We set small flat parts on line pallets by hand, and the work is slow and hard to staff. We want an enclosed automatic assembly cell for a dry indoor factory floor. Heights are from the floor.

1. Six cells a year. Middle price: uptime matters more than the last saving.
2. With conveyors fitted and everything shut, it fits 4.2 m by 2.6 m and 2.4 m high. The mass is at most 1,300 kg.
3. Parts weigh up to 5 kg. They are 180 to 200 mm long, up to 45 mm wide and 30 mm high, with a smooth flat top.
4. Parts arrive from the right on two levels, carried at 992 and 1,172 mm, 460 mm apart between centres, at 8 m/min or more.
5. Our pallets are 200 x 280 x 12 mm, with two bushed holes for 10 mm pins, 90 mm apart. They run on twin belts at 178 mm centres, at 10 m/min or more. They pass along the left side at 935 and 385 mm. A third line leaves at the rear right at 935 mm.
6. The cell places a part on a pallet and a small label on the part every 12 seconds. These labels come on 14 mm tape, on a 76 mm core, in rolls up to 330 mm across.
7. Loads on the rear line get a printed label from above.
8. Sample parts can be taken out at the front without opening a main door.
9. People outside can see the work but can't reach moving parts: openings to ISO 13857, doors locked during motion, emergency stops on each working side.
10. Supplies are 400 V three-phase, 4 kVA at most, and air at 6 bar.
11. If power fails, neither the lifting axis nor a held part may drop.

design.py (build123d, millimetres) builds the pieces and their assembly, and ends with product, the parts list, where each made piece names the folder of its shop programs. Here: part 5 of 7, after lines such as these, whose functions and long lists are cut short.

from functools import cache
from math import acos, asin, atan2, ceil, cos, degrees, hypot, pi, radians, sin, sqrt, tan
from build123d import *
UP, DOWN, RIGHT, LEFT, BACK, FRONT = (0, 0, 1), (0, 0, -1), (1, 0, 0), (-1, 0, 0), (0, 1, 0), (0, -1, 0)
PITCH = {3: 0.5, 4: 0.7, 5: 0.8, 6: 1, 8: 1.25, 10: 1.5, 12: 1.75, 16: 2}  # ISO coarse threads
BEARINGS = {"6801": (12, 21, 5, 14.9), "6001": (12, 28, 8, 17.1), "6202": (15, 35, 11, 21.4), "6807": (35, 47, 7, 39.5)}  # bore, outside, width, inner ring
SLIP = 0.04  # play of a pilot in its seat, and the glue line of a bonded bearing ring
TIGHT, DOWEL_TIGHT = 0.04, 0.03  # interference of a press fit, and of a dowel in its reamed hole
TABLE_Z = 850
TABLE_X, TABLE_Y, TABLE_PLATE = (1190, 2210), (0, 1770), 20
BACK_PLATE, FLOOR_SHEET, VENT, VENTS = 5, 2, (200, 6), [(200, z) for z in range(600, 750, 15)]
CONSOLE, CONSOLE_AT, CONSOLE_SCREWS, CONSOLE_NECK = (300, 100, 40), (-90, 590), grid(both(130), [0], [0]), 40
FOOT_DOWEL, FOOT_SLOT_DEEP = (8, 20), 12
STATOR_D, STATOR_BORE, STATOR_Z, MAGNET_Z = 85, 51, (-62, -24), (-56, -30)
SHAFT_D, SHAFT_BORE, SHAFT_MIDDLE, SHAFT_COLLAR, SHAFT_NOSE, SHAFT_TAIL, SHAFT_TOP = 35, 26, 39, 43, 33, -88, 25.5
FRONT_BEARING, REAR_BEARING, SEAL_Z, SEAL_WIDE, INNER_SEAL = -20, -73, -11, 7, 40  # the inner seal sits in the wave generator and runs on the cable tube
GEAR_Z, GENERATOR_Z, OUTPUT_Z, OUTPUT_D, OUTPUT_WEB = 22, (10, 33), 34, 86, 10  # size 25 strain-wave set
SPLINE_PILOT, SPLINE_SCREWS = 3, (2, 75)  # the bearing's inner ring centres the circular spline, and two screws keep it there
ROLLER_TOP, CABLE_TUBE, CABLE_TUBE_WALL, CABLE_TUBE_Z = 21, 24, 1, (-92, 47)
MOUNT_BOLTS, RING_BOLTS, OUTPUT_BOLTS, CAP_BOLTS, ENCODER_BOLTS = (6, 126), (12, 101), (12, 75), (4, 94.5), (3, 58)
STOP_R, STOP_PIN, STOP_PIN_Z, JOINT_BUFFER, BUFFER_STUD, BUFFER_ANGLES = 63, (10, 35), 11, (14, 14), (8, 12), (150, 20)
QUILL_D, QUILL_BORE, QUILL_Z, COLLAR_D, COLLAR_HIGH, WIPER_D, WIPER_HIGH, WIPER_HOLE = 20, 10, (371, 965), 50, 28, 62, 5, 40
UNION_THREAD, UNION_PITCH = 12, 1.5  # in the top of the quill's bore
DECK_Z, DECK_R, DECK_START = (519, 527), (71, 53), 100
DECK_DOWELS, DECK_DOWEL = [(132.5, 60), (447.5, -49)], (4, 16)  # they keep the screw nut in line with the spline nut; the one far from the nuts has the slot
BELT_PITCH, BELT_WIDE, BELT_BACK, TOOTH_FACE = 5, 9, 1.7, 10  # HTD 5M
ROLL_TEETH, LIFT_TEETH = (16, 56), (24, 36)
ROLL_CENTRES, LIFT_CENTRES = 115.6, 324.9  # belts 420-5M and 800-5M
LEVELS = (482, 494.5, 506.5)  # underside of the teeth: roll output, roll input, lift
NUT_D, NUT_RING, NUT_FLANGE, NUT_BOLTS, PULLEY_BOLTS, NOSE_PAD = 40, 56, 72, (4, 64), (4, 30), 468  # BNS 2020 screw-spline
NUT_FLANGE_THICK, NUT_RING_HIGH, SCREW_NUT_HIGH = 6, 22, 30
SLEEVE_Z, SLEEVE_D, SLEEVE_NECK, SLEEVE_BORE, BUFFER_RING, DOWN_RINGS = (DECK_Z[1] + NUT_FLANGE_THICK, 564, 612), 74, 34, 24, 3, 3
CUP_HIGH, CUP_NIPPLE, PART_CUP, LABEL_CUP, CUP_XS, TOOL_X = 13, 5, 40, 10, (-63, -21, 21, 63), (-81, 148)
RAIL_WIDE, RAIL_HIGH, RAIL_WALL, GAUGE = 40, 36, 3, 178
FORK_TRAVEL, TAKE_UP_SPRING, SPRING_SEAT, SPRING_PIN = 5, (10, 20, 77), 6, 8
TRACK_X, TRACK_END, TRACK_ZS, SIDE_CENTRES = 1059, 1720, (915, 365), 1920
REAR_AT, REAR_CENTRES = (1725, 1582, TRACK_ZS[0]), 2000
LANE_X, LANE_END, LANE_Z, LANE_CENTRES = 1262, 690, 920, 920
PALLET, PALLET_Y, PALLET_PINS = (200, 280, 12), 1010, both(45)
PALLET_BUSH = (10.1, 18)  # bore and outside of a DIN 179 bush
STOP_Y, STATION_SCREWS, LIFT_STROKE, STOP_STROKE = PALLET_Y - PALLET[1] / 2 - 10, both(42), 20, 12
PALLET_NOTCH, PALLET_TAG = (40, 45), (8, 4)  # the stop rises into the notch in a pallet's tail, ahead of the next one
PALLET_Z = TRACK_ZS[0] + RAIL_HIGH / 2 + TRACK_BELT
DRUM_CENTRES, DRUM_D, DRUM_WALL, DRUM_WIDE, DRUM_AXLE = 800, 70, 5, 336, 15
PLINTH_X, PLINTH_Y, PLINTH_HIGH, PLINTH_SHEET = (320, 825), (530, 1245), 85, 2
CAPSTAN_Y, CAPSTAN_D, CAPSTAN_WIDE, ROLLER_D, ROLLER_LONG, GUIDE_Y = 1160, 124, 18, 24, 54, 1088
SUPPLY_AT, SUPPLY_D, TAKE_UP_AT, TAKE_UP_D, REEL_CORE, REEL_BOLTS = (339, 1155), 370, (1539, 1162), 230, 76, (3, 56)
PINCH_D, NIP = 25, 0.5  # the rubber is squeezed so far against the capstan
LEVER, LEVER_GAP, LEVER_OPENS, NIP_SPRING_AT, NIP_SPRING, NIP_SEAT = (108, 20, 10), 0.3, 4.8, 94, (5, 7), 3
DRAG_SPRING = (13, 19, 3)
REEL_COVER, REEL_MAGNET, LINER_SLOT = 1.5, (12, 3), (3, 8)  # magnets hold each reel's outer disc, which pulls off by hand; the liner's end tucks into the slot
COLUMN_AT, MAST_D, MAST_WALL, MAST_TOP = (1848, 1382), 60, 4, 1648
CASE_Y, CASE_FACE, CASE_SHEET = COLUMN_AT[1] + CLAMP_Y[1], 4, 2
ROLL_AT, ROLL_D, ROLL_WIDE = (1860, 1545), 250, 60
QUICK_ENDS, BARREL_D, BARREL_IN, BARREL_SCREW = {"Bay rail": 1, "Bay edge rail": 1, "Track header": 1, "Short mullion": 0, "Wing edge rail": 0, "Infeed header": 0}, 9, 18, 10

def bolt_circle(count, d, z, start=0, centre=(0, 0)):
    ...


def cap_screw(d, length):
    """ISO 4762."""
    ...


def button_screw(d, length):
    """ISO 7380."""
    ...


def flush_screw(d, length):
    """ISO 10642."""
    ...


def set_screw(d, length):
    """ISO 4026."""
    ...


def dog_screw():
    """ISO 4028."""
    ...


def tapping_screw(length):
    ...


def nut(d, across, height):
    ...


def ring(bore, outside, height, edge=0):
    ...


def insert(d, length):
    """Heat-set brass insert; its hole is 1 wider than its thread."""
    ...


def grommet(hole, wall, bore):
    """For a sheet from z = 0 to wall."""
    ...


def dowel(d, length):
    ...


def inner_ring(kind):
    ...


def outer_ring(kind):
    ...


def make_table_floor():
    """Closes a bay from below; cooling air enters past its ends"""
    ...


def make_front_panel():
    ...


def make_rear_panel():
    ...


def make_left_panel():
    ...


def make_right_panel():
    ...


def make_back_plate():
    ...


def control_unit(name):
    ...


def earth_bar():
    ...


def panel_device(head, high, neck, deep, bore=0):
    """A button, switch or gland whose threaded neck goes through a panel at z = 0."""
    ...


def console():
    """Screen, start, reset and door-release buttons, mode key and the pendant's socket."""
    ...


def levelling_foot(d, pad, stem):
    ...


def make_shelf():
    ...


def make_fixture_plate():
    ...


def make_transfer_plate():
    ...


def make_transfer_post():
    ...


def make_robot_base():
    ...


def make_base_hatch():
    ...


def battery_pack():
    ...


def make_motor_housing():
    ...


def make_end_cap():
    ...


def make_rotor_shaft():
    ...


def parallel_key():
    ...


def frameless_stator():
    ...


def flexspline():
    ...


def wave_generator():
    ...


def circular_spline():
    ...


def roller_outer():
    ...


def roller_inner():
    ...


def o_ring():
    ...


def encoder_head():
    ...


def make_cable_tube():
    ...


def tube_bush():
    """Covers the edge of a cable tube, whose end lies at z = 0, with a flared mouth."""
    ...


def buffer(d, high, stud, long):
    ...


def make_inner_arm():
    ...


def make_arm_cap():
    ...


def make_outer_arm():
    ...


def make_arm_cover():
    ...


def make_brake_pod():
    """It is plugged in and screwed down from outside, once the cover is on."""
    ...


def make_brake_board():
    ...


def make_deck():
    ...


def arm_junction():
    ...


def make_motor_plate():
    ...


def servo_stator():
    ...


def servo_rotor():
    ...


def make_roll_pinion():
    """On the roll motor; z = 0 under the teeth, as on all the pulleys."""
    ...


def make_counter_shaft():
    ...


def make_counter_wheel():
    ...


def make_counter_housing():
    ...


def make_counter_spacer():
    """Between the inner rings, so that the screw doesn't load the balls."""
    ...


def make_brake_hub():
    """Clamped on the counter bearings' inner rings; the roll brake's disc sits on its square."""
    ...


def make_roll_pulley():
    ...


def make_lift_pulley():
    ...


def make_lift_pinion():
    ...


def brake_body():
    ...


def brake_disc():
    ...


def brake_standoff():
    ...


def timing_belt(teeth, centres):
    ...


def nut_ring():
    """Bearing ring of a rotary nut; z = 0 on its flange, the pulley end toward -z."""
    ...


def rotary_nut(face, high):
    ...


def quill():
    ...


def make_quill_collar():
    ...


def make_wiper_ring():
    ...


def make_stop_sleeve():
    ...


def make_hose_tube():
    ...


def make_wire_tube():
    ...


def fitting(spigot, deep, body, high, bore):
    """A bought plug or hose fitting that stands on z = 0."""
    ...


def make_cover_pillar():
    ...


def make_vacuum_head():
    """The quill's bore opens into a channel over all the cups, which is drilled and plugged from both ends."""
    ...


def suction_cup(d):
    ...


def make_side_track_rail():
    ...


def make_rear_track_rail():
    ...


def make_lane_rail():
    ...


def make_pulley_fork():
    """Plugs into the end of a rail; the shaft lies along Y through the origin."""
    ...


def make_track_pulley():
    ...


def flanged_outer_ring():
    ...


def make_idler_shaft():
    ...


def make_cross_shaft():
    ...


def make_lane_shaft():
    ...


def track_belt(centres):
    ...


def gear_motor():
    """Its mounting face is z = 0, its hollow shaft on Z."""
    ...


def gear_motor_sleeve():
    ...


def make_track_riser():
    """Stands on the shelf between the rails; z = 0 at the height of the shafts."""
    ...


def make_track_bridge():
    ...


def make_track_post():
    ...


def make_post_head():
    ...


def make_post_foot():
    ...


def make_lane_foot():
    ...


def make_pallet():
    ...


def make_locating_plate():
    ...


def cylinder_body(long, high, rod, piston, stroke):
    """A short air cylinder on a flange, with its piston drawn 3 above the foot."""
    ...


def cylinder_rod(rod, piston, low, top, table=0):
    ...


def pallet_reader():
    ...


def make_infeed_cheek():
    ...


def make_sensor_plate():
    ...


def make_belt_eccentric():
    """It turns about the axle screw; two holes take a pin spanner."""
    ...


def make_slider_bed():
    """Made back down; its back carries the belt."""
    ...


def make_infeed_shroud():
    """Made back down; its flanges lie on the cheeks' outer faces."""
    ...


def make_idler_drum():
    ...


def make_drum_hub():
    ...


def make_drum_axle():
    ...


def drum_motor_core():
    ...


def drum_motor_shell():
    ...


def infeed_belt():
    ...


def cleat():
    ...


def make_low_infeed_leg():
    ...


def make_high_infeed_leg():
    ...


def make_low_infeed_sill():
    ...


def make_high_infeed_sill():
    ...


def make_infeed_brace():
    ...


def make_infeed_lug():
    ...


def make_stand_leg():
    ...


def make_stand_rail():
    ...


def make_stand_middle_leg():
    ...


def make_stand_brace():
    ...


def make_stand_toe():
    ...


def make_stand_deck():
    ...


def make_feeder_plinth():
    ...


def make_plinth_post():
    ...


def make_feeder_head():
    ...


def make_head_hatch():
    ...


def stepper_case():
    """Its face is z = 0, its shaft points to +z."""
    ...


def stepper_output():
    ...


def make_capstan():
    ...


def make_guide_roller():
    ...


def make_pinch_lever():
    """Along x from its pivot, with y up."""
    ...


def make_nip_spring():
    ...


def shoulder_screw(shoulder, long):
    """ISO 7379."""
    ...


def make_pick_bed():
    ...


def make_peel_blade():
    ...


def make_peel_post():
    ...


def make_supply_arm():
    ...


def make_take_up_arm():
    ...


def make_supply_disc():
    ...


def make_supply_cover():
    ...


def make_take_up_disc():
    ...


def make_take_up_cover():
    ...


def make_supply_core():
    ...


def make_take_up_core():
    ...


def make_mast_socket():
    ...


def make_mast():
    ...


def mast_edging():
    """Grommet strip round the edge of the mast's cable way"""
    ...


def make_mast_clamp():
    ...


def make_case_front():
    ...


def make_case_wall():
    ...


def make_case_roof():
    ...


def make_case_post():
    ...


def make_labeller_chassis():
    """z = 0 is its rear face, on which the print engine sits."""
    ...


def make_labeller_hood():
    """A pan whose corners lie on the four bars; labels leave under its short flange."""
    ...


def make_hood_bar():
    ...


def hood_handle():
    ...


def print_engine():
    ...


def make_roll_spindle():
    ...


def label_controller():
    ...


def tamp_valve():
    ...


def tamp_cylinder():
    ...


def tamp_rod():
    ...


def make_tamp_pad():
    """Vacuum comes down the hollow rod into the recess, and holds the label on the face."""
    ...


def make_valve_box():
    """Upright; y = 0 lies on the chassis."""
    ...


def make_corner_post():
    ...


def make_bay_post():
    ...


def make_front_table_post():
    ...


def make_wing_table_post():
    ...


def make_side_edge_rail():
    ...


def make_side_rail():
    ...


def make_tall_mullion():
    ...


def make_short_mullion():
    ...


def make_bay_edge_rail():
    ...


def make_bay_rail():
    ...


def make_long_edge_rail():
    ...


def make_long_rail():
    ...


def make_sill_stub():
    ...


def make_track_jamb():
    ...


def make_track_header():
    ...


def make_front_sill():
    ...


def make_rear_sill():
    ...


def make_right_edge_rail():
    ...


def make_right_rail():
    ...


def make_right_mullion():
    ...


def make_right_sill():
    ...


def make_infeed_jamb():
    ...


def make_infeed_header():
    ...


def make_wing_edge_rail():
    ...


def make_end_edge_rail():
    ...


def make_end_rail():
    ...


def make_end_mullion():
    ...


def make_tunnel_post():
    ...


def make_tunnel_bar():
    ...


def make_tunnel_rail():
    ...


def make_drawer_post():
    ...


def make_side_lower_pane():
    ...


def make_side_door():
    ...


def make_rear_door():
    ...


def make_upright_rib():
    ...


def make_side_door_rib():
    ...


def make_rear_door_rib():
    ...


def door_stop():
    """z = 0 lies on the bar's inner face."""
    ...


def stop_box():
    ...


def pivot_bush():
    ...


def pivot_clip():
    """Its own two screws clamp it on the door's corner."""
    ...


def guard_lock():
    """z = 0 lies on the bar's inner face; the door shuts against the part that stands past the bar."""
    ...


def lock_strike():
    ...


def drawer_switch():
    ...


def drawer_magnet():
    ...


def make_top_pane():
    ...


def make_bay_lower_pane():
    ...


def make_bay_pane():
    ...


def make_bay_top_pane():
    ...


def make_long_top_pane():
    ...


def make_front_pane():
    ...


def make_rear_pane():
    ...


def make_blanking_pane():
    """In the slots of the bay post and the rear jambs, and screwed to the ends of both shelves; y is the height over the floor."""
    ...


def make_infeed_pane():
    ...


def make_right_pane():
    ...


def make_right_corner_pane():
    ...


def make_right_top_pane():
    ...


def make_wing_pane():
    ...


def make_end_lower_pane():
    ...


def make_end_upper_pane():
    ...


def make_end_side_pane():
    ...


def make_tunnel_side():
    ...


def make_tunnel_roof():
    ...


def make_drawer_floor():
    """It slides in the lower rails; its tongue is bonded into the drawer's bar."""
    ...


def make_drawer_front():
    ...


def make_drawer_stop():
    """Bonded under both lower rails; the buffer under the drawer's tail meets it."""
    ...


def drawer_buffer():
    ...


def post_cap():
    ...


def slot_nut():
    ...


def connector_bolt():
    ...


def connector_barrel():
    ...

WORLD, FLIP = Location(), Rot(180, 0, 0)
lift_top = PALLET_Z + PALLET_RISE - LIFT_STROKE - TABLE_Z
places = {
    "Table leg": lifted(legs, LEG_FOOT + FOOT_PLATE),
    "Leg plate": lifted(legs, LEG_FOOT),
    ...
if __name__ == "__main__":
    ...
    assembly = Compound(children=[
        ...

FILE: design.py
        *[place * flush_screw(12, 35) for place in places["Table screw"]],  # Table screw
        *[place * make_table_floor() for place in places["Table floor"]],  # Table floor
        *[place * button_screw(5, 8) for place in places["Floor screw"]],  # Floor screw
        *[place * make_shelf() for place in places["Shelf"]],  # Shelf
        *[place * flush_screw(6, 30) for place in places["Shelf screw"]],  # Shelf screw
        *[place * make_front_panel() for place in places["Front panel"]],  # Front panel
        *[place * make_rear_panel() for place in places["Rear panel"]],  # Rear panel
        *[place * make_back_plate() for place in places["Back plate"]],  # Back plate
        *[place * make_left_panel() for place in places["Left panel"]],  # Left panel
        *[place * make_right_panel() for place in places["Right panel"]],  # Right panel
        *[place * button_screw(5, 10) for place in places["Panel screw"]],  # Panel screw
        *[place * control_unit("Servo controller") for place in places["Servo controller"]],  # Servo controller
        *[place * control_unit("Power supply") for place in places["Power supply"]],  # Power supply
        *[place * control_unit("Safety unit") for place in places["Safety unit"]],  # Safety unit
        *[place * control_unit("Cell controller") for place in places["Cell controller"]],  # Cell controller
        *[place * control_unit("Valve block") for place in places["Valve block"]],  # Valve block
        *[place * control_unit("Air unit") for place in places["Air unit"]],  # Air unit
        *[place * control_unit("Motor contactors") for place in places["Motor contactors"]],  # Motor contactors
        *[place * control_unit("Dump valve") for place in places["Dump valve"]],  # Dump valve
        *[place * cap_screw(5, 8) for place in places["Unit screw"]],  # Unit screw
        *[place * grommet(60, BACK_PLATE, 54) for place in places["Large grommet"]],  # Large grommet
        *[place * earth_bar() for place in places["Earth bar"]],  # Earth bar
        *[place * cap_screw(5, 16) for place in places["Earth screw"]],  # Earth screw
        *[place * button_screw(5, 10) for place in places["Earth stud"]],  # Earth stud
        *[place * nut(5, 8, 4.7) for place in places["Earth nut"]],  # Earth nut
        *[place * panel_device(40, 32, 22, 45) for place in places["Stop button"]],  # Stop button
        *[place * console() for place in places["Console"]],  # Console
        *[place * panel_device(64, 36, 22, 60) for place in places["Main switch"]],  # Main switch
        *[place * panel_device(40, 36, 22, 40) for place in places["Air valve"]],  # Air valve
        *[place * nut(22, 27, 5) for place in places["Button nut"]],  # Button nut
        *[place * panel_device(27, 22, 25, 9, 19) for place in places["Cable gland"]],  # Cable gland
        *[place * nut(25, 32, 5) for place in places["Gland nut"]],  # Gland nut
        *[place * make_fixture_plate() for place in places["Fixture plate"]],  # Fixture plate
        *[place * flush_screw(8, 40) for place in places["Fixture screw"]],  # Fixture screw
        *[place * make_transfer_post() for place in places["Transfer post"]],  # Transfer post
        *[place * make_transfer_plate() for place in places["Transfer plate"]],  # Transfer plate
        *[place * flush_screw(8, 90) for place in places["Transfer screw"]],  # Transfer screw
        *[place * make_robot_base() for place in places["Robot base"]],  # Robot base
        *[place * dowel(*FOOT_DOWEL) for place in places["Base dowel"]],  # Base dowel
        *[place * cap_screw(12, 35) for place in places["Base bolt"]],  # Base bolt
        *[place * make_base_hatch() for place in places["Base hatch"]],  # Base hatch
        *[place * button_screw(4, 10) for place in places["Hatch screw"]],  # Hatch screw
        *[place * battery_pack() for place in places["Encoder battery"]],  # Encoder battery
        *[place * make_motor_housing() for place in places["Motor housing"]],  # Motor housing
        *[place * make_end_cap() for place in places["End cap"]],  # End cap
        *[place * cap_screw(4, 16) for place in places["End cap screw"]],  # End cap screw
        *[place * frameless_stator() for place in places["Joint stator"]],  # Joint stator
        *[place * ring(SHAFT_MIDDLE, STATOR_BORE - 1, MAGNET_Z[1] - MAGNET_Z[0]) for place in places["Joint rotor"]],  # Joint rotor
        *[place * make_rotor_shaft() for place in places["Rotor shaft"]],  # Rotor shaft
        *[place * inner_ring("6807") for place in places["Rotor bearing inner"]],  # Rotor bearing inner
        *[place * outer_ring("6807") for place in places["Rotor bearing outer"]],  # Rotor bearing outer
        *[place * ring(SHAFT_D, BEARINGS["6807"][1], SEAL_WIDE, 0.5) for place in places["Lip seal"]],  # Lip seal
        *[place * ring(CABLE_TUBE, INNER_SEAL, SEAL_WIDE, 0.5) for place in places["Inner seal"]],  # Inner seal
        *[place * o_ring() for place in places["Grease ring"]],  # Grease ring
        *[place * parallel_key() for place in places["Generator key"]],  # Generator key
        *[place * flexspline() for place in places["Shoulder flexspline"]],  # Shoulder flexspline
        *[place * wave_generator() for place in places["Shoulder generator"]],  # Shoulder generator
        *[place * circular_spline() for place in places["Shoulder spline ring"]],  # Shoulder spline ring
        *[place * flexspline() for place in places["Elbow flexspline"]],  # Elbow flexspline
        *[place * wave_generator() for place in places["Elbow generator"]],  # Elbow generator
        *[place * circular_spline() for place in places["Elbow spline ring"]],  # Elbow spline ring
        *[place * roller_outer() for place in places["Output bearing outer"]],  # Output bearing outer
        *[place * roller_inner() for place in places["Output bearing inner"]],  # Output bearing inner
        *[place * cap_screw(4, 30) for place in places["Ring screw"]],  # Ring screw
        *[place * flush_screw(3, 20) for place in places["Spline screw"]],  # Spline screw
        *[place * cap_screw(5, 35) for place in places["Output screw"]],  # Output screw
        *[place * cap_screw(6, 25) for place in places["Cartridge screw"]],  # Cartridge screw
        *[place * buffer(*JOINT_BUFFER, *BUFFER_STUD) for place in places["Joint buffer"]],  # Joint buffer
        *[place * dowel(*STOP_PIN) for place in places["Stop pin"]],  # Stop pin
        *[place * encoder_head() for place in places["Encoder head"]],  # Encoder head
        *[place * ring(SHAFT_D + SLIP, 49, 8) for place in places["Encoder ring"]],  # Encoder ring
        *[place * cap_screw(3, 20) for place in places["Encoder screw"]],  # Encoder screw
        *[place * make_cable_tube() for place in places["Cable tube"]],  # Cable tube
        *[place * tube_bush() for place in places["Tube bush"]],  # Tube bush
        *[place * make_inner_arm() for place in places["Inner arm"]],  # Inner arm
        *[place * make_arm_cap() for place in places["Arm cap"]],  # Arm cap
        *[place * button_screw(4, 12) for place in places["Arm cap screw"]],  # Arm cap screw
        *[place * make_outer_arm() for place in places["Outer arm"]],  # Outer arm
        *[place * fitting(16, 12, 28, 35, 0) for place in places["User socket"]],  # User socket
        *[place * nut(16, 20, 4) for place in places["User socket nut"]],  # User socket nut
        *[place * nut_ring() for place in places["Nut ring"]],  # Nut ring
        *[place * rotary_nut(DECK_Z[1] - LEVELS[2] - TOOTH_FACE + 1, SCREW_NUT_HIGH) for place in places["Screw nut"]],  # Screw nut
        *[place * rotary_nut(LEVELS[0] + 1 - NOSE_PAD, NUT_RING_HIGH) for place in places["Spline nut"]],  # Spline nut
        *[place * quill() for place in places["Quill"]],  # Quill
        *[place * cap_screw(4, 14) for place in places["Nut ring screw"]],  # Nut ring screw
        *[place * make_stop_sleeve() for place in places["Stop sleeve"]],  # Stop sleeve
        *[place * cap_screw(4, 45) for place in places["Sleeve screw"]],  # Sleeve screw
        *[place * ring(QUILL_D + 1, SLEEVE_NECK, BUFFER_RING) for place in places["Quill buffer"]],  # Quill buffer
        *[place * make_roll_pulley() for place in places["Roll pulley"]],  # Roll pulley
        *[place * cap_screw(4, 16) for place in places["Roll pulley screw"]],  # Roll pulley screw
        *[place * make_lift_pulley() for place in places["Lift pulley"]],  # Lift pulley
        *[place * cap_screw(4, 16) for place in places["Lift pulley screw"]],  # Lift pulley screw
        *[place * make_deck() for place in places["Deck"]],  # Deck
        *[place * cap_screw(5, 16) for place in places["Deck screw"]],  # Deck screw
        *[place * dowel(*DECK_DOWEL) for place in places["Deck dowel"]],  # Deck dowel
        *[place * make_motor_plate() for place in places["Motor plate"]],  # Motor plate
        *[place * cap_screw(4, 14) for place in places["Motor plate screw"]],  # Motor plate screw
        *[place * servo_stator() for place in places["Servo stator"]],  # Servo stator
        *[place * servo_rotor() for place in places["Servo rotor"]],  # Servo rotor
        *[place * cap_screw(5, 12) for place in places["Servo screw"]],  # Servo screw
        *[place * make_lift_pinion() for place in places["Lift pinion"]],  # Lift pinion
        *[place * set_screw(4, 8) for place in places["Lift pinion screw"]],  # Lift pinion screw
        *[place * make_roll_pinion() for place in places["Roll pinion"]],  # Roll pinion
        *[place * set_screw(4, 8) for place in places["Roll pinion screw"]],  # Roll pinion screw
        *[place * make_counter_shaft() for place in places["Counter shaft"]],  # Counter shaft
        *[place * make_counter_wheel() for place in places["Counter wheel"]],  # Counter wheel
        *[place * make_counter_housing() for place in places["Counter housing"]],  # Counter housing
        *[place * cap_screw(4, 14) for place in places["Counter housing screw"]],  # Counter housing screw
        *[place * inner_ring("6001") for place in places["Counter bearing inner"]],  # Counter bearing inner
        *[place * outer_ring("6001") for place in places["Counter bearing outer"]],  # Counter bearing outer
        *[place * make_counter_spacer() for place in places["Counter spacer"]],  # Counter spacer
        *[place * make_brake_hub() for place in places["Brake hub"]],  # Brake hub
        *[place * cap_screw(5, 20) for place in places["Counter screw"]],  # Counter screw
        *[place * timing_belt(ROLL_TEETH, ROLL_CENTRES) for place in places["Roll belt"]],  # Roll belt
        *[place * timing_belt(LIFT_TEETH, LIFT_CENTRES) for place in places["Lift belt"]],  # Lift belt
        *[place * brake_body() for place in places["Brake body"]],  # Brake body
        *[place * brake_disc() for place in places["Brake disc"]],  # Brake disc
        *[place * cap_screw(4, 25) for place in places["Brake screw"]],  # Brake screw
        *[place * brake_standoff() for place in places["Brake standoff"]],  # Brake standoff
        *[place * make_cover_pillar() for place in places["Cover pillar"]],  # Cover pillar
        *[place * arm_junction() for place in places["Arm junction"]],  # Arm junction
        *[place * cap_screw(4, 16) for place in places["Pillar screw"]],  # Pillar screw
        *[place * make_hose_tube() for place in places["Hose tube"]],  # Hose tube
        *[place * make_wire_tube() for place in places["Wire tube"]],  # Wire tube
        *[place * fitting(20.8, 12, 24, 36, 4.5) for place in places["Hose gland"]],  # Hose gland
        *[place * ring(9.6, 11.9, 5) for place in places["Port sleeve"]],  # Port sleeve
        *[place * fitting(16.8, 12, 28, 16, 0) for place in places["Tube cap"]],  # Tube cap
        *[place * make_arm_cover() for place in places["Arm cover"]],  # Arm cover
        *[place * button_screw(4, 10) for place in places["Cover screw"]],  # Cover screw
        *[place * make_wiper_ring() for place in places["Wiper ring"]],  # Wiper ring
        *[place * make_brake_pod() for place in places["Brake pod"]],  # Brake pod
        *[place * make_brake_board() for place in places["Brake board"]],  # Brake board
        *[place * button_screw(3, 25) for place in places["Pod screw"]],  # Pod screw
        *[place * ring(3, 10, 5) for place in places["Pod nut"]],  # Pod nut
        *[place * tapping_screw(9.5) for place in places["Board screw"]],  # Board screw
        *[place * make_quill_collar() for place in places["Quill collar"]],  # Quill collar
        *[place * dog_screw() for place in places["Collar screw"]],  # Collar screw
        *[place * fitting(UNION_THREAD, 8, 18, 16, 4) for place in places["Rotary union"]],  # Rotary union
        *[place * ring(QUILL_BORE, QUILL_D - 2, 1.2) for place in places["Quill gasket"]],  # Quill gasket
        *[place * make_vacuum_head() for place in places["Vacuum head"]],  # Vacuum head
        *[place * set_screw(10, 8) for place in places["Head plug"]],  # Head plug
        *[place * dog_screw() for place in places["Head screw"]],  # Head screw
        *[place * suction_cup(PART_CUP) for place in places["Part cup"]],  # Part cup
        *[place * suction_cup(LABEL_CUP) for place in places["Label cup"]],  # Label cup
        *[place * make_side_track_rail() for place in places["Side track rail"]],  # Side track rail
        *[place * make_rear_track_rail() for place in places["Rear track rail"]],  # Rear track rail
        *[place * make_lane_rail() for place in places["Lane rail"]],  # Lane rail
        *[place * make_pulley_fork() for place in places["Pulley fork"]],  # Pulley fork
        *[place * button_screw(5, 16) for place in places["Fork screw"]],  # Fork screw
        *[place * ring(*TAKE_UP_SPRING) for place in places["Belt spring"]],  # Belt spring
        *[place * ring(5, SPRING_PIN + TIGHT, RAIL_WIDE, 0.4) for place in places["Belt spring pin"]],  # Belt spring pin
        *[place * inner_ring("6801") for place in places["Track bearing inner"]],  # Track bearing inner
        *[place * flanged_outer_ring() for place in places["Track bearing outer"]],  # Track bearing outer
        *[place * make_track_pulley() for place in places["Track pulley"]],  # Track pulley
        *[place * set_screw(5, 10) for place in places["Track pulley screw"]],  # Track pulley screw
        *[place * make_idler_shaft() for place in places["Idler shaft"]],  # Idler shaft
        *[place * make_cross_shaft() for place in places["Cross shaft"]],  # Cross shaft
        *[place * make_lane_shaft() for place in places["Lane shaft"]],  # Lane shaft
        *[place * track_belt(SIDE_CENTRES) for place in places["Side track belt"]],  # Side track belt
        *[place * track_belt(REAR_CENTRES) for place in places["Rear track belt"]],  # Rear track belt
        *[place * track_belt(LANE_CENTRES) for place in places["Lane belt"]],  # Lane belt
        *[place * gear_motor() for place in places["Track motor"]],  # Track motor
        *[place * gear_motor_sleeve() for place in places["Track motor sleeve"]],  # Track motor sleeve
        *[place * cap_screw(5, 55) for place in places["Track motor screw"]],  # Track motor screw
        *[place * make_track_riser() for place in places["Track riser"]],  # Track riser
        *[place * cap_screw(8, 80) for place in places["Riser screw"]],  # Riser screw
        *[place * make_track_bridge() for place in places["Track bridge"]],  # Track bridge
        *[place * button_screw(6, 12) for place in places["Rail screw"]],  # Rail screw
        *[place * make_track_post() for place in places["Track post"]],  # Track post
        *[place * make_post_head() for place in places["Post head"]],  # Post head
        *[place * make_post_foot() for place in places["Post foot"]],  # Post foot
        *[place * cap_screw(6, 20) for place in places["Bridge screw"]],  # Bridge screw
        *[place * make_lane_foot() for place in places["Lane foot"]],  # Lane foot
        *[place * button_screw(6, 16) for place in places["Lane foot screw"]],  # Lane foot screw
        *[place * button_screw(6, 10) for place in places["Lane screw"]],  # Lane screw
        *[place * make_pallet() for place in places["Pallet"]],  # Pallet
        *[place * ring(PALLET_BUSH[0], PALLET_BUSH[1] + 0.02, PALLET[2], 0.5) for place in places["Pallet bush"]],  # Pallet bush
        *[place * dowel(10, 22) for place in places["Pallet guide"]],  # Pallet guide
        *[place * ring(0, *PALLET_TAG) for place in places["Pallet tag"]],  # Pallet tag
        *[place * cylinder_body(56, lift_top - 21, 20, 32, LIFT_STROKE) for place in places["Lift cylinder"]],  # Lift cylinder
        *[place * cylinder_rod(20, 32, 3, lift_top - 10, 10) for place in places["Lift table"]],  # Lift table
        *[place * make_locating_plate() for place in places["Locating plate"]],  # Locating plate
        *[place * flush_screw(5, 16) for place in places["Locating screw"]],  # Locating screw
        *[place * dowel(10, 22) for place in places["Locating pin"]],  # Locating pin
        *[place * cylinder_body(44, 70, 20, 32, STOP_STROKE) for place in places["Stop cylinder"]],  # Stop cylinder
        *[place * cylinder_rod(20, 32, 3 + STOP_STROKE, PALLET_Z + 9 - TABLE_Z) for place in places["Stop rod"]],  # Stop rod
        *[place * cap_screw(6, 20) for place in places["Station screw"]],  # Station screw
        *[place * pallet_reader() for place in places["Pallet reader"]],  # Pallet reader
        *[place * fitting(12, TABLE_PLATE, 14, 30, 0) for place in places["Tamp sensor"]],  # Tamp sensor
        *[place * cap_screw(6, 20) for place in places["Reader screw"]],  # Reader screw
        *[place * make_infeed_cheek() for place in places["Infeed cheek"]],  # Infeed cheek
        *[place * make_slider_bed() for place in places["Slider bed"]],  # Slider bed
        *[place * button_screw(4, 10) for place in places["Bed screw"]],  # Bed screw
        *[place * drum_motor_core() for place in places["Drum motor core"]],  # Drum motor core
        *[place * drum_motor_shell() for place in places["Drum motor shell"]],  # Drum motor shell
        *[place * make_idler_drum() for place in places["Idler drum"]],  # Idler drum
        *[place * make_drum_hub() for place in places["Drum hub"]],  # Drum hub
        *[place * inner_ring("6202") for place in places["Drum bearing inner"]],  # Drum bearing inner
        *[place * outer_ring("6202") for place in places["Drum bearing outer"]],  # Drum bearing outer
        *[place * make_drum_axle() for place in places["Drum axle"]],  # Drum axle
        *[place * button_screw(8, 20) for place in places["Axle screw"]],  # Axle screw
        *[place * make_belt_eccentric() for place in places["Belt eccentric"]],  # Belt eccentric
        *[place * make_infeed_shroud() for place in places["Infeed shroud"]],  # Infeed shroud
        *[place * make_sensor_plate() for place in places["Sensor plate"]],  # Sensor plate
        *[place * fitting(8, 8, 11, 25, 0) for place in places["Laser sensor"]],  # Laser sensor
        *[place * ring(DRUM_AXLE + 0.1, 21, 2) for place in places["Drum shim"]],  # Drum shim
        *[place * infeed_belt() for place in places["Infeed belt"]],  # Infeed belt
        *[place * cleat() for place in places["Cleat"]],  # Cleat
        *[place * make_low_infeed_leg() for place in places["Low infeed leg"]],  # Low infeed leg
        *[place * make_high_infeed_leg() for place in places["High infeed leg"]],  # High infeed leg
        *[place * make_low_infeed_sill() for place in places["Low infeed sill"]],  # Low infeed sill
        *[place * make_high_infeed_sill() for place in places["High infeed sill"]],  # High infeed sill
        *[place * make_infeed_brace() for place in places["Infeed brace"]],  # Infeed brace
        *[place * make_infeed_lug() for place in places["Infeed lug"]],  # Infeed lug
        *[place * button_screw(5, 10) for place in places["Lug screw"]],  # Lug screw
        *[place * make_stand_leg() for place in places["Stand leg"]],  # Stand leg
        *[place * make_stand_middle_leg() for place in places["Stand middle leg"]],  # Stand middle leg
        *[place * make_stand_rail() for place in places["Stand rail"]],  # Stand rail
        *[place * make_stand_brace() for place in places["Stand brace"]],  # Stand brace
        *[place * make_stand_toe() for place in places["Stand toe"]],  # Stand toe
        *[place * make_stand_deck() for place in places["Stand deck"]],  # Stand deck
        *[place * levelling_foot(80, 14, 125) for place in places["Stand foot"]],  # Stand foot
        *[place * nut(16, 24, 14.8) for place in places["Stand foot nut"]],  # Stand foot nut
        *[place * make_feeder_plinth() for place in places["Feeder plinth"]],  # Feeder plinth
        *[place * grommet(14, PLINTH_SHEET, 9) for place in places["Small grommet"]],  # Small grommet
        *[place * make_plinth_post() for place in places["Plinth post"]],  # Plinth post
        *[place * button_screw(6, 12) for place in places["Plinth screw"]],  # Plinth screw
        *[place * cap_screw(6, 16) for place in places["Stand deck screw"]],  # Stand deck screw
        *[place * make_feeder_head() for place in places["Feeder head"]],  # Feeder head
        *[place * insert(6, 12) for place in places["Feeder insert"]],  # Feeder insert
        *[place * insert(4, 6) for place in places["Hatch insert"]],  # Hatch insert
        *[place * cap_screw(6, 16) for place in places["Feeder head screw"]],  # Feeder head screw
        *[place * make_head_hatch() for place in places["Head hatch"]],  # Head hatch
        *[place * button_screw(4, 10) for place in places["Head hatch screw"]],  # Head hatch screw
        *[place * stepper_case() for place in places["Stepper case"]],  # Stepper case
        *[place * stepper_output() for place in places["Stepper output"]],  # Stepper output
        *[place * button_screw(3, 10) for place in places["Capstan motor screw"]],  # Capstan motor screw
        *[place * button_screw(3, 16) for place in places["Take-up motor screw"]],  # Take-up motor screw
        *[place * make_capstan() for place in places["Capstan"]],  # Capstan
        *[place * set_screw(4, 8) for place in places["Capstan screw"]],  # Capstan screw
        *[place * ring(8.1, PINCH_D, ROLLER_LONG, 0.4) for place in places["Pinch roller"]],  # Pinch roller
        *[place * make_guide_roller() for place in places["Guide roller"]],  # Guide roller
        *[place * shoulder_screw(8, ROLLER_LONG + 1) for place in places["Roller screw"]],  # Roller screw
        *[place * shoulder_screw(8, ROLLER_LONG + LEVER[2] + 1) for place in places["Lever screw"]],  # Lever screw
        *[place * make_pinch_lever() for place in places["Pinch lever"]],  # Pinch lever
        *[place * make_nip_spring() for place in places["Nip spring"]],  # Nip spring
        *[place * cap_screw(4, 50) for place in places["Nip screw"]],  # Nip screw
        *[place * nut(4, 7, 3.2) for place in places["Nip nut"]],  # Nip nut
        *[place * make_pick_bed() for place in places["Pick bed"]],  # Pick bed
        *[place * cap_screw(4, 16) for place in places["Pick bed screw"]],  # Pick bed screw
        *[place * fitting(6, 8, 8, 10, 0) for place in places["Label sensor"]],  # Label sensor
        *[place * make_peel_post() for place in places["Peel post"]],  # Peel post
        *[place * make_peel_blade() for place in places["Peel blade"]],  # Peel blade
        *[place * cap_screw(4, 16) for place in places["Peel screw"]],  # Peel screw
        *[place * make_supply_arm() for place in places["Supply arm"]],  # Supply arm
        *[place * make_take_up_arm() for place in places["Take-up arm"]],  # Take-up arm
        *[place * cap_screw(5, 12) for place in places["Reel arm screw"]],  # Reel arm screw
        *[place * shoulder_screw(12, 30) for place in places["Reel spindle"]],  # Reel spindle
        *[place * nut(10, 16, 5) for place in places["Spindle nut"]],  # Spindle nut
        *[place * make_supply_core() for place in places["Supply core"]],  # Supply core
        *[place * make_supply_disc() for place in places["Supply disc"]],  # Supply disc
        *[place * make_supply_cover() for place in places["Supply cover"]],  # Supply cover

        *[place * ring(REEL_CORE - TIGHT, 150, 14) for place in places["Tape roll"]],  # Tape roll
        *[place * ring(13, 24, 2.5) for place in places["Drag washer"]],  # Drag washer
        *[place * ring(*DRAG_SPRING) for place in places["Drag spring"]],  # Drag spring
        *[place * make_take_up_core() for place in places["Take-up core"]],  # Take-up core
        *[place * make_take_up_disc() for place in places["Take-up disc"]],  # Take-up disc
        *[place * make_take_up_cover() for place in places["Take-up cover"]],  # Take-up cover
        *[place * set_screw(5, 10) for place in places["Take-up screw"]],  # Take-up screw
        *[place * button_screw(4, 10) for place in places["Reel screw"]],  # Reel screw
        *[place * ring(0, *REEL_MAGNET) for place in places["Reel magnet"]],  # Reel magnet
        *[place * make_mast_socket() for place in places["Mast socket"]],  # Mast socket
        *[place * cap_screw(8, 25) for place in places["Socket screw"]],  # Socket screw
        *[place * make_mast() for place in places["Mast"]],  # Mast
        *[place * mast_edging() for place in places["Mast grommet"]],  # Mast grommet
        *[place * set_screw(8, 10) for place in places["Mast screw"]],  # Mast screw
        *[place * fitting(MAST_D - 2 * MAST_WALL + 1.4, 12, MAST_D, 8, 20) for place in places["Mast cap"]],  # Mast cap
        *[place * make_mast_clamp() for place in places["Mast clamp"]],  # Mast clamp
        *[place * cap_screw(8, 50) for place in places["Clamp screw"]],  # Clamp screw
        *[place * cap_screw(8, 16) for place in places["Clamp bolt"]],  # Clamp bolt
        *[place * make_case_front() for place in places["Case front"]],  # Case front
        *[place * grommet(22, CASE_FACE, 18.5) for place in places["Case grommet"]],  # Case grommet
        *[place * make_case_wall() for place in places["Case wall"]],  # Case wall
        *[place * make_case_roof() for place in places["Case roof"]],  # Case roof
        *[place * make_case_post() for place in places["Case post"]],  # Case post
        *[place * cap_screw(8, 16) for place in places["Case screw"]],  # Case screw
        *[place * make_labeller_chassis() for place in places["Labeller chassis"]],  # Labeller chassis
        *[place * flush_screw(8, 20) for place in places["Chassis screw"]],  # Chassis screw
        *[place * make_hood_bar() for place in places["Red hood bar"]],  # Red hood bar
        *[place * make_hood_bar() for place in places["Hood bar"]],  # Hood bar
        *[place * button_screw(6, 20) for place in places["Chassis bolt"]],  # Chassis bolt
        *[place * make_labeller_hood() for place in places["Labeller hood"]],  # Labeller hood
        *[place * button_screw(6, 12) for place in places["Hood screw"]],  # Hood screw
        *[place * hood_handle() for place in places["Hood handle"]],  # Hood handle
        *[place * button_screw(4, 10) for place in places["Handle screw"]],  # Handle screw
        *[place * print_engine() for place in places["Print engine"]],  # Print engine
        *[place * make_roll_spindle() for place in places["Roll spindle"]],  # Roll spindle
        *[place * button_screw(8, 25) for place in places["Spindle screw"]],  # Spindle screw
        *[place * ring(40.2, ROLL_D, ROLL_WIDE) for place in places["Label roll"]],  # Label roll
        *[place * ring(40, 70, 12, 1) for place in places["Roll collar"]],  # Roll collar
        *[place * label_controller() for place in places["Label controller"]],  # Label controller
        *[place * cap_screw(5, 10) for place in places["Label controller screw"]],  # Label controller screw
        *[place * tamp_cylinder() for place in places["Tamp cylinder"]],  # Tamp cylinder
        *[place * tamp_rod() for place in places["Tamp rod"]],  # Tamp rod
        *[place * make_tamp_pad() for place in places["Tamp pad"]],  # Tamp pad
        *[place * cap_screw(5, 20) for place in places["Pad screw"]],  # Pad screw
        *[place * make_valve_box() for place in places["Valve box"]],  # Valve box
        *[place * insert(4, 8) for place in places["Box insert"]],  # Box insert
        *[place * tamp_valve() for place in places["Tamp valve"]],  # Tamp valve
        *[place * flush_screw(4, 20) for place in places["Valve box screw"]],  # Valve box screw
        *[place * make_corner_post() for place in places["Corner post"]],  # Corner post
        *[place * make_bay_post() for place in places["Bay post"]],  # Bay post
        *[place * make_front_table_post() for place in places["Front table post"]],  # Front table post
        *[place * make_wing_table_post() for place in places["Wing table post"]],  # Wing table post
        *[place * make_side_edge_rail() for place in places["Side edge rail"]],  # Side edge rail
        *[place * make_side_rail() for place in places["Side rail"]],  # Side rail
        *[place * make_tall_mullion() for place in places["Tall mullion"]],  # Tall mullion
        *[place * make_short_mullion() for place in places["Short mullion"]],  # Short mullion
        *[place * make_bay_edge_rail() for place in places["Bay edge rail"]],  # Bay edge rail
        *[place * make_bay_rail() for place in places["Bay rail"]],  # Bay rail
        *[place * make_long_edge_rail() for place in places["Long edge rail"]],  # Long edge rail
        *[place * make_long_rail() for place in places["Long rail"]],  # Long rail
        *[place * make_sill_stub() for place in places["Sill stub"]],  # Sill stub
        *[place * make_track_jamb() for place in places["Track jamb"]],  # Track jamb
        *[place * make_track_header() for place in places["Track header"]],  # Track header
        *[place * make_front_sill() for place in places["Front sill"]],  # Front sill
        *[place * make_rear_sill() for place in places["Rear sill"]],  # Rear sill
        *[place * make_right_edge_rail() for place in places["Right edge rail"]],  # Right edge rail
        *[place * make_right_rail() for place in places["Right rail"]],  # Right rail
        *[place * make_right_mullion() for place in places["Right mullion"]],  # Right mullion
        *[place * make_right_sill() for place in places["Right sill"]],  # Right sill
        *[place * make_infeed_jamb() for place in places["Infeed jamb"]],  # Infeed jamb
        *[place * make_infeed_header() for place in places["Infeed header"]],  # Infeed header
        *[place * make_wing_edge_rail() for place in places["Wing edge rail"]],  # Wing edge rail
        *[place * make_end_edge_rail() for place in places["End edge rail"]],  # End edge rail
        *[place * make_end_rail() for place in places["End rail"]],  # End rail
        *[place * make_end_mullion() for place in places["End mullion"]],  # End mullion
        *[place * make_tunnel_post() for place in places["Tunnel post"]],  # Tunnel post
        *[place * make_tunnel_bar() for place in places["Tunnel bar"]],  # Tunnel bar
        *[place * make_tunnel_rail() for place in places["Tunnel rail"]],  # Tunnel rail
        *[place * make_drawer_post() for place in places["Drawer post"]],  # Drawer post
        *[place * make_side_lower_pane() for place in places["Side lower pane"]],  # Side lower pane
        *[place * make_side_door() for place in places["Side door"]],  # Side door
        *[place * make_rear_door() for place in places["Rear door"]],  # Rear door
        *[place * make_upright_rib() for place in places["Upright rib"]],  # Upright rib
        *[place * make_side_door_rib() for place in places["Side door rib"]],  # Side door rib
        *[place * make_rear_door_rib() for place in places["Rear door rib"]],  # Rear door rib
        *[place * pivot_bush() for place in places["Pivot bush"]],  # Pivot bush
        *[place * pivot_clip() for place in places["Pivot clip"]],  # Pivot clip
        *[place * guard_lock() for place in places["Guard lock"]],  # Guard lock
        *[place * button_screw(5, 40) for place in places["Lock screw"]],  # Lock screw
        *[place * lock_strike() for place in places["Lock strike"]],  # Lock strike
        *[place * button_screw(4, 16) for place in places["Strike screw"]],  # Strike screw
        *[place * door_stop() for place in places["Door stop"]],  # Door stop
        *[place * stop_box() for place in places["Stop box"]],  # Stop box
        *[place * button_screw(5, 16) for place in places["Device screw"]],  # Device screw
        *[place * drawer_switch() for place in places["Drawer switch"]],  # Drawer switch
        *[place * button_screw(5, 50) for place in places["Drawer switch screw"]],  # Drawer switch screw
        *[place * drawer_magnet() for place in places["Drawer magnet"]],  # Drawer magnet
        *[place * button_screw(4, 16) for place in places["Magnet screw"]],  # Magnet screw
        *[place * drawer_buffer() for place in places["Drawer buffer"]],  # Drawer buffer
        *[place * make_drawer_stop() for place in places["Drawer stop"]],  # Drawer stop
        *[place * make_top_pane() for place in places["Top pane"]],  # Top pane
        *[place * make_bay_lower_pane() for place in places["Bay lower pane"]],  # Bay lower pane
        *[place * make_bay_pane() for place in places["Bay pane"]],  # Bay pane
        *[place * make_bay_top_pane() for place in places["Bay top pane"]],  # Bay top pane
        *[place * make_long_top_pane() for place in places["Long top pane"]],  # Long top pane
        *[place * make_front_pane() for place in places["Front pane"]],  # Front pane
        *[place * make_rear_pane() for place in places["Rear pane"]],  # Rear pane
        *[place * make_blanking_pane() for place in places["Blanking pane"]],  # Blanking pane
        *[place * make_infeed_pane() for place in places["Infeed pane"]],  # Infeed pane
        *[place * make_right_pane() for place in places["Right pane"]],  # Right pane
        *[place * make_right_corner_pane() for place in places["Right corner pane"]],  # Right corner pane
        *[place * make_right_top_pane() for place in places["Right top pane"]],  # Right top pane
        *[place * make_wing_pane() for place in places["Wing pane"]],  # Wing pane
        *[place * make_end_lower_pane() for place in places["End lower pane"]],  # End lower pane
        *[place * make_end_upper_pane() for place in places["End upper pane"]],  # End upper pane
        *[place * make_end_side_pane() for place in places["End side pane"]],  # End side pane
        *[place * make_tunnel_side() for place in places["Tunnel side"]],  # Tunnel side
        *[place * make_tunnel_roof() for place in places["Tunnel roof"]],  # Tunnel roof
        *[place * make_drawer_floor() for place in places["Drawer floor"]],  # Drawer floor
        *[place * make_drawer_front() for place in places["Drawer front"]],  # Drawer front
        *[place * button_screw(6, 16) for place in places["Profile screw"]],  # Profile screw
        *[place * connector_bolt() for place in places["Connector bolt"]],  # Connector bolt
        *[place * connector_barrel() for place in places["Connector barrel"]],  # Connector barrel
        *[place * set_screw(6, BARREL_SCREW) for place in places["Connector screw"]],  # Connector screw
        *[place * cap_screw(6, 30) for place in places["Guard foot screw"]],  # Guard foot screw
        *[place * button_screw(6, 10) for place in places["Tie screw"]],  # Tie screw
        *[place * slot_nut() for place in places["Slot nut"]],  # Slot nut
        *[place * post_cap() for place in places["Post cap"]],  # Post cap
    ])

    def every(*names):
        return [f"{name}-{k + 1}" for name in names for k in range(len(places[name]))]

    def share(k, count, *names):
        """The copies that belong to the k-th of count like units."""
        return [copy for name in names for copy in every(name)[k * len(places[name]) // count:(k + 1) * len(places[name]) // count]]

    def place_of(copy):
        name, _, number = copy.rpartition("-")
        return places[name][int(number) - 1]

    def point(frame, *at):
        return [round(v, 3) for v in (frame * Pos(*at)).position]

    def heading(frame, way):
        return [round(v, 6) + 0.0 for v in (frame * Pos(way)).position - frame.position]

    def put(copies, way, travel):
        return [{"put": [copies] if isinstance(copies, str) else copies, "from": list(way), "travel": travel}]

    def fit(copies, travel=60, way=UP):
        """Copies that each come in along an axis of their own, as screws do."""
        ways = {}
        for copy in copies:
            ways.setdefault(tuple(heading(place_of(copy), way)), []).append(copy)
        return [step for w, same in ways.items() for step in put(same, w, travel)]

    def singly(copies, way, travel):
        return [step for copy in copies for step in put(copy, way, travel)]

    def start(*copies):
        return [{"put": list(copies)}]

    def group(name, steps):
        return [{"group": name, "steps": steps}]

    def hinge(name, on, frame, at=(0, 0, 0), way=UP, moves=None, **more):
        return {"name": name, "type": "hinge", "on": on, "moves": moves or name, "at": point(frame, *at), "axis": heading(frame, way), **more}

    def slide(name, on, frame, way, low, high, moves=None, **more):
        return {"name": name, "type": "slide", "on": on, "moves": moves or name, "at": point(frame, 0, 0, 0), "axis": heading(frame, way), "range": [low, high], **more}

    def made(folder, material, finish, **more):
        return {"folder": folder, "material": material, "finish": finish, **more}

    def bought(name, finish=None, grams=None, material=None, **more):
        return {"bought": name, **{k: v for k, v in (("finish", finish), ("grams", grams), ("material", material)) if v}, **more}

    def tapped(d, points, way, depth, male=False, pitch=None):
        return [{"male": male, "d": d, "pitch": pitch or PITCH.get(d, 1.5), "from": list(p), "to": list(Vector(p) + Vector(way) * depth)} for p in points]

    def cable(d, finish, *runs):
        """runs are (body, frame, corners); each corner is rounded to a little over three diameters."""
        corners = [(body, (frame * Pos(*p)).position) for body, frame, points in runs for p in points]
        ways = [(b - a).normalized() for (_, a), (_, b) in zip(corners, corners[1:])]
        through = []
        for (body, here), come, go in zip(corners, ways[:1] + ways, ways + ways[-1:]):
            reach = 3.3 * d * tan(radians(come.get_angle(go)) / 2)
            ends = [(here - come * reach, come), (here + go * reach, go)] if reach > 0.5 else [(here, go)]
            through += [[body, [round(v, 2) for v in spot], [round(v, 4) + 0.0 for v in way]] for spot, way in ends]
        return {"d": d, "finish": finish, "through": through}

    def laid(d, finish, *corners):
        """A cable that lies still."""
        return cable(d, finish, ("frame", WORLD, corners))

    STEEL, SHEET, TURNING, ALU, ALU_SHEET, PROFILE = "mild steel S235", "steel DC01", "free-cutting steel 11SMnPb30", "aluminium 6061-T6", "aluminium 5052-H32", "aluminium 6063-T6"
    GLAZING = "#9fbfcb clear"
    bodies, joins, joints, stops, couples, drives, order, cables, mounted = {"frame": []}, [], [], [], [], [], [], [], []
    # Screws in the robot, set screws, and screws that carry a turning part are set with medium threadlocker.
    large_units = []  # the steps that follow once the guard's posts stand

    pieces = {
        "Table leg": made("table_leg", STEEL, "#b9ad92 paint"),
        "Leg plate": made("leg_plate", STEEL, "#b9ad92 paint"),
        "Leg head": made("leg_head", STEEL, "#b9ad92 paint"),
        "Table foot": bought("levelling foot 100 mm with two floor-fixing holes, M16 stem, rubber pad", "black plastic", 480, threads=tapped(16, [(0, 0, 38)], UP, 72, True)),
        "Table foot nut": bought("ISO4032 M16"),
        "Table end rail": made("table_end_rail", STEEL, "#b9ad92 paint"),
        "Table side rail": made("table_side_rail", STEEL, "#b9ad92 paint"),
        "Upper gusset": made("upper_gusset", STEEL, "#b9ad92 paint"),
        "Lower gusset": made("lower_gusset", STEEL, "#b9ad92 paint"),
        "Table plate": made("table_plate", STEEL, "#f3efcc paint"),
        "Table screw": bought("ISO10642 M12x35"),
        "Table floor": made("table_floor", "galvanised steel DX51D", "zinc steel"),
        "Floor screw": bought("ISO7380 M5x8"),
        "Shelf": made("shelf", ALU, "#f3efcc paint"),
        "Shelf screw": bought("ISO10642 M6x30"),
        "Front panel": made("front_panel", SHEET, "#5a9a5e paint"),
        "Rear panel": made("rear_panel", SHEET, "#5a9a5e paint"),
        "Back plate": made("back_plate", ALU_SHEET, "aluminium"),
        "Left panel": made("left_panel", SHEET, "#5a9a5e paint"),
        "Right panel": made("right_panel", SHEET, "#5a9a5e paint"),
        "Panel screw": bought("ISO7380 M5x10"),
        "Servo controller": bought("four-axis robot servo controller 230 V 2.5 kW with safe stop 1, safe zones and speed, braking resistor and dynamic-brake relays", "light grey paint", 9000),
        "Power supply": bought("power supply 400 V to 24 V 40 A with four fused channels", "aluminium", 1500),
        "Safety unit": bought("safety controller with delayed outputs, two contactors 400 V 16 A and circuit breakers", "yellow plastic", 1400),
        "Cell controller": bought("PLC 24 V with six 10 A motor drivers, two stepper drivers and 32 inputs and outputs", "dark grey plastic", 1600),
        "Valve block": bought("valve terminal 24 V, two pressure zones: two 3/2 valves and a supply port; normally open vacuum ejector with check valve, reservoir, pressure switch and 3/2 release valve with blow-off", "aluminium", 900),
        "Air unit": bought("air preparation unit: filter and regulator 6 bar", "grey plastic", 800),
        "Motor contactors": bought("pair of force-guided DC contactors 24 V 63 A, in series", "grey plastic", 900),
        "Dump valve": bought("monitored two-channel safety exhaust valve 24 V with soft start, vents when off", "aluminium", 700),
        "Unit screw": bought("ISO4762 M5x8"),
        "Large grommet": bought("grommet for a 60 hole", "black rubber", 6, "rubber EPDM"),
        "Earth bar": bought("brass earth bar 10 x 10 with six terminals", "brass", 75, "brass C360"),
        "Earth screw": bought("ISO4762 M5x16"),
        "Earth stud": bought("ISO7380 M5x10"),
        "Earth nut": bought("ISO4032 M5"),
        "Stop button": bought("emergency stop button 22 mm, two NC contacts", "red plastic", 70, threads=tapped(22, [(0, 0, 0)], DOWN, 45, True)),
        "Console": bought("operator panel 24 V: touch screen, start, reset, door release, mode key, socket for a pendant with enabling switch", "light grey plastic", 900, threads=tapped(5, CONSOLE_SCREWS, UP, 18)),
        "Main switch": bought("lockable main switch 400 V 20 A, three poles, 22 mm mounting", "red plastic", 160, threads=tapped(22, [(0, 0, 0)], DOWN, 60, True)),
        "Air valve": bought("lockable shut-off and vent valve for 8 mm hose, 22 mm mounting", "red plastic", 90, threads=tapped(22, [(0, 0, 0)], DOWN, 40, True)),
        "Button nut": bought("lock nut M22x1.5", "black plastic", 3, threads=tapped(22, [(0, 0, 0)], UP, 5)),
        "Cable gland": bought("cable gland M25x1.5 with a multi-hole seal for leads of 3 to 10, spare holes plugged", "grey plastic", 18, threads=tapped(25, [(0, 0, 0)], DOWN, 9, True)),
        "Gland nut": bought("lock nut M25x1.5", "grey plastic", 4, threads=tapped(25, [(0, 0, 0)], UP, 5)),
        "Fixture plate": made("fixture_plate", ALU, "#a9a9c2 paint"),
        "Fixture screw": bought("ISO10642 M8x40"),
        "Transfer post": made("transfer_post", ALU, "aluminium"),
        "Transfer plate": made("transfer_plate", ALU, "aluminium"),
        "Transfer screw": bought("ISO10642 M8x90"),
        "Robot base": made("robot_base", "cast iron", "#34349a paint"),
        "Base dowel": bought("ISO2338 8x20"),
        "Base bolt": bought("ISO4762 M12x35"),
        "Base hatch": made("base_hatch", SHEET, "#34349a paint"),
        "Hatch screw": bought("ISO7380 M4x10"),
        "Encoder battery": bought("encoder backup battery pack 3.6 V 4 Ah, self-adhesive", "black plastic", 45),
        "Motor housing": made("motor_housing", ALU, "aluminium"),
        "End cap": made("end_cap", ALU, "aluminium"),
        "End cap screw": bought("ISO4762 M4x16"),
        "Joint stator": bought("frameless servo motor 85 x 26, 325 V 750 W, 1.5 N m rated, 4.5 N m peak, 4900 rpm", "copper", 620),
        "Joint rotor": bought("frameless servo motor 85 x 26, 325 V 750 W, 1.5 N m rated, 4.5 N m peak, 4900 rpm", "steel", 190),
        "Rotor shaft": made("rotor_shaft", "alloy steel 42CrMo4", "steel"),
        "Rotor bearing inner": bought("sealed ball bearing 6807-2RS 35x47x7", "steel", 10),
        "Rotor bearing outer": bought("sealed ball bearing 6807-2RS 35x47x7", "steel", 16),
        "Lip seal": bought("rotary shaft seal 35x47x7 NBR", "black rubber", 8, "rubber NBR"),
        "Inner seal": bought("rotary shaft seal 24x40x7 NBR", "black rubber", 8, "rubber NBR"),
        "Grease ring": bought("ORING 69x1.5"),
        "Generator key": bought("parallel key DIN 6885 A 4x4x12", "steel", 1.4),
        "Shoulder flexspline": bought("strain wave reducer set, size 25 hat type, 80:1", "steel", 150),
        "Shoulder generator": bought("strain wave reducer set, size 25 hat type, 80:1", "steel", 170),
        "Shoulder spline ring": bought("strain wave reducer set, size 25 hat type, 80:1", "steel", 240),
        "Elbow flexspline": bought("strain wave reducer set, size 25 hat type, 50:1", "steel", 150),
        "Elbow generator": bought("strain wave reducer set, size 25 hat type, 50:1", "steel", 170),
        "Elbow spline ring": bought("strain wave reducer set, size 25 hat type, 50:1", "steel", 240),
        "Output bearing outer": bought("sealed crossed roller bearing 64x110x19", "steel", 400),
        "Output bearing inner": bought("sealed crossed roller bearing 64x110x19", "steel", 430, threads=tapped(5, bolt_circle(*OUTPUT_BOLTS, GEAR_Z), DOWN, 18) + tapped(3, bolt_circle(*SPLINE_SCREWS, GEAR_Z, 15), DOWN, 11)),
        "Ring screw": bought("ISO4762 M4x30"),
        "Spline screw": bought("ISO10642 M3x20"),
        "Output screw": bought("ISO4762 M5x35"),
        "Cartridge screw": bought("ISO4762 M6x25"),
        "Joint buffer": bought("stop bolt M8 with a polyurethane sleeve 14 x 14", "black plastic", 12, threads=tapped(BUFFER_STUD[0], [(0, 0, 0)], DOWN, BUFFER_STUD[1], True)),
        "Stop pin": bought("hardened dowel pin ISO 8734 10x35", "steel", 21),
        "Encoder head": bought("hollow-shaft absolute encoder, 17 bit multi-turn, 5 V", "black plastic", 40),
        "Encoder ring": bought("hollow-shaft absolute encoder, 17 bit multi-turn, 5 V", "steel", 25),
        "Encoder screw": bought("ISO4762 M3x20"),
        "Cable tube": made("cable_tube", "stainless steel 304", "stainless steel"),
        "Tube bush": bought("flared end bush for 24 tube", "black plastic", 0.6, "PA6"),
        "Inner arm": made("inner_arm", "aluminium A356", "#c4c4ca paint"),
        "Arm cap": made("arm_cap", "PA12", "white plastic"),
        "Arm cap screw": bought("ISO7380 M4x12"),
        "Outer arm": made("outer_arm", "aluminium A356", "#4c4a4e paint"),
        "User socket": bought("panel socket for tool signals, 8 poles, M16x1.5 neck, with its plug", "black plastic", 35, threads=tapped(16, [(0, 0, 0)], DOWN, 12, True, 1.5)),
        "User socket nut": bought("lock nut M16x1.5", "steel", 3, threads=tapped(16, [(0, 0, 0)], UP, 4, pitch=1.5)),
        "Nut ring": bought("ball screw and spline set BNS 2020, hollow shaft 594 long", "steel", 230),
        "Screw nut": bought("ball screw and spline set BNS 2020, hollow shaft 594 long", "steel", 300, threads=tapped(4, bolt_circle(*PULLEY_BOLTS, LEVELS[2] + TOOTH_FACE - 1 - DECK_Z[1], 45), UP, 11)),
        "Spline nut": bought("ball screw and spline set BNS 2020, hollow shaft 594 long", "steel", 320, threads=tapped(4, bolt_circle(*PULLEY_BOLTS, NOSE_PAD - LEVELS[0] - 1, 45), UP, 11)),
        "Quill": bought("ball screw and spline set BNS 2020, hollow shaft 594 long", "blackened steel", 1080, threads=tapped(UNION_THREAD, [(0, 0, QUILL_Z[1] - QUILL_Z[0])], DOWN, 12, pitch=UNION_PITCH)),
        "Nut ring screw": bought("ISO4762 M4x14"),
        "Stop sleeve": made("stop_sleeve", ALU, "aluminium"),
        "Sleeve screw": bought("ISO4762 M4x45"),
        "Quill buffer": bought("polyurethane buffer ring 21x34x3, 90 Shore A", "black rubber", 2, "TPU"),
        "Roll pulley": made("roll_pulley", ALU, "aluminium"),
        "Roll pulley screw": bought("ISO4762 M4x16"),
        "Lift pulley": made("lift_pulley", ALU, "aluminium"),
        "Lift pulley screw": bought("ISO4762 M4x16"),
        "Deck": made("deck", ALU, "aluminium"),
        "Deck screw": bought("ISO4762 M5x16"),
        "Deck dowel": bought("ISO2338 4x16"),
        "Motor plate": made("motor_plate", ALU, "aluminium"),
        "Motor plate screw": bought("ISO4762 M4x14"),
        "Servo stator": bought("AC servo motor 60 mm, 200 W, 0.64 N m rated, 1.9 N m peak, 5000 rpm, 17-bit absolute encoder", "black paint", 620),
        "Servo rotor": bought("AC servo motor 60 mm, 200 W, 0.64 N m rated, 1.9 N m peak, 5000 rpm, 17-bit absolute encoder", "steel", 200),
        "Servo screw": bought("ISO4762 M5x12"),
        "Lift pinion": made("lift_pinion", ALU, "aluminium"),
        "Lift pinion screw": bought("ISO4026 M4x8"),
        "Roll pinion": made("roll_pinion", ALU, "aluminium"),
        "Roll pinion screw": bought("ISO4026 M4x8"),
        "Counter shaft": made("counter_shaft", "steel C45", "steel"),
        "Counter wheel": made("counter_wheel", ALU, "aluminium"),
        "Counter housing": made("counter_housing", ALU, "aluminium"),
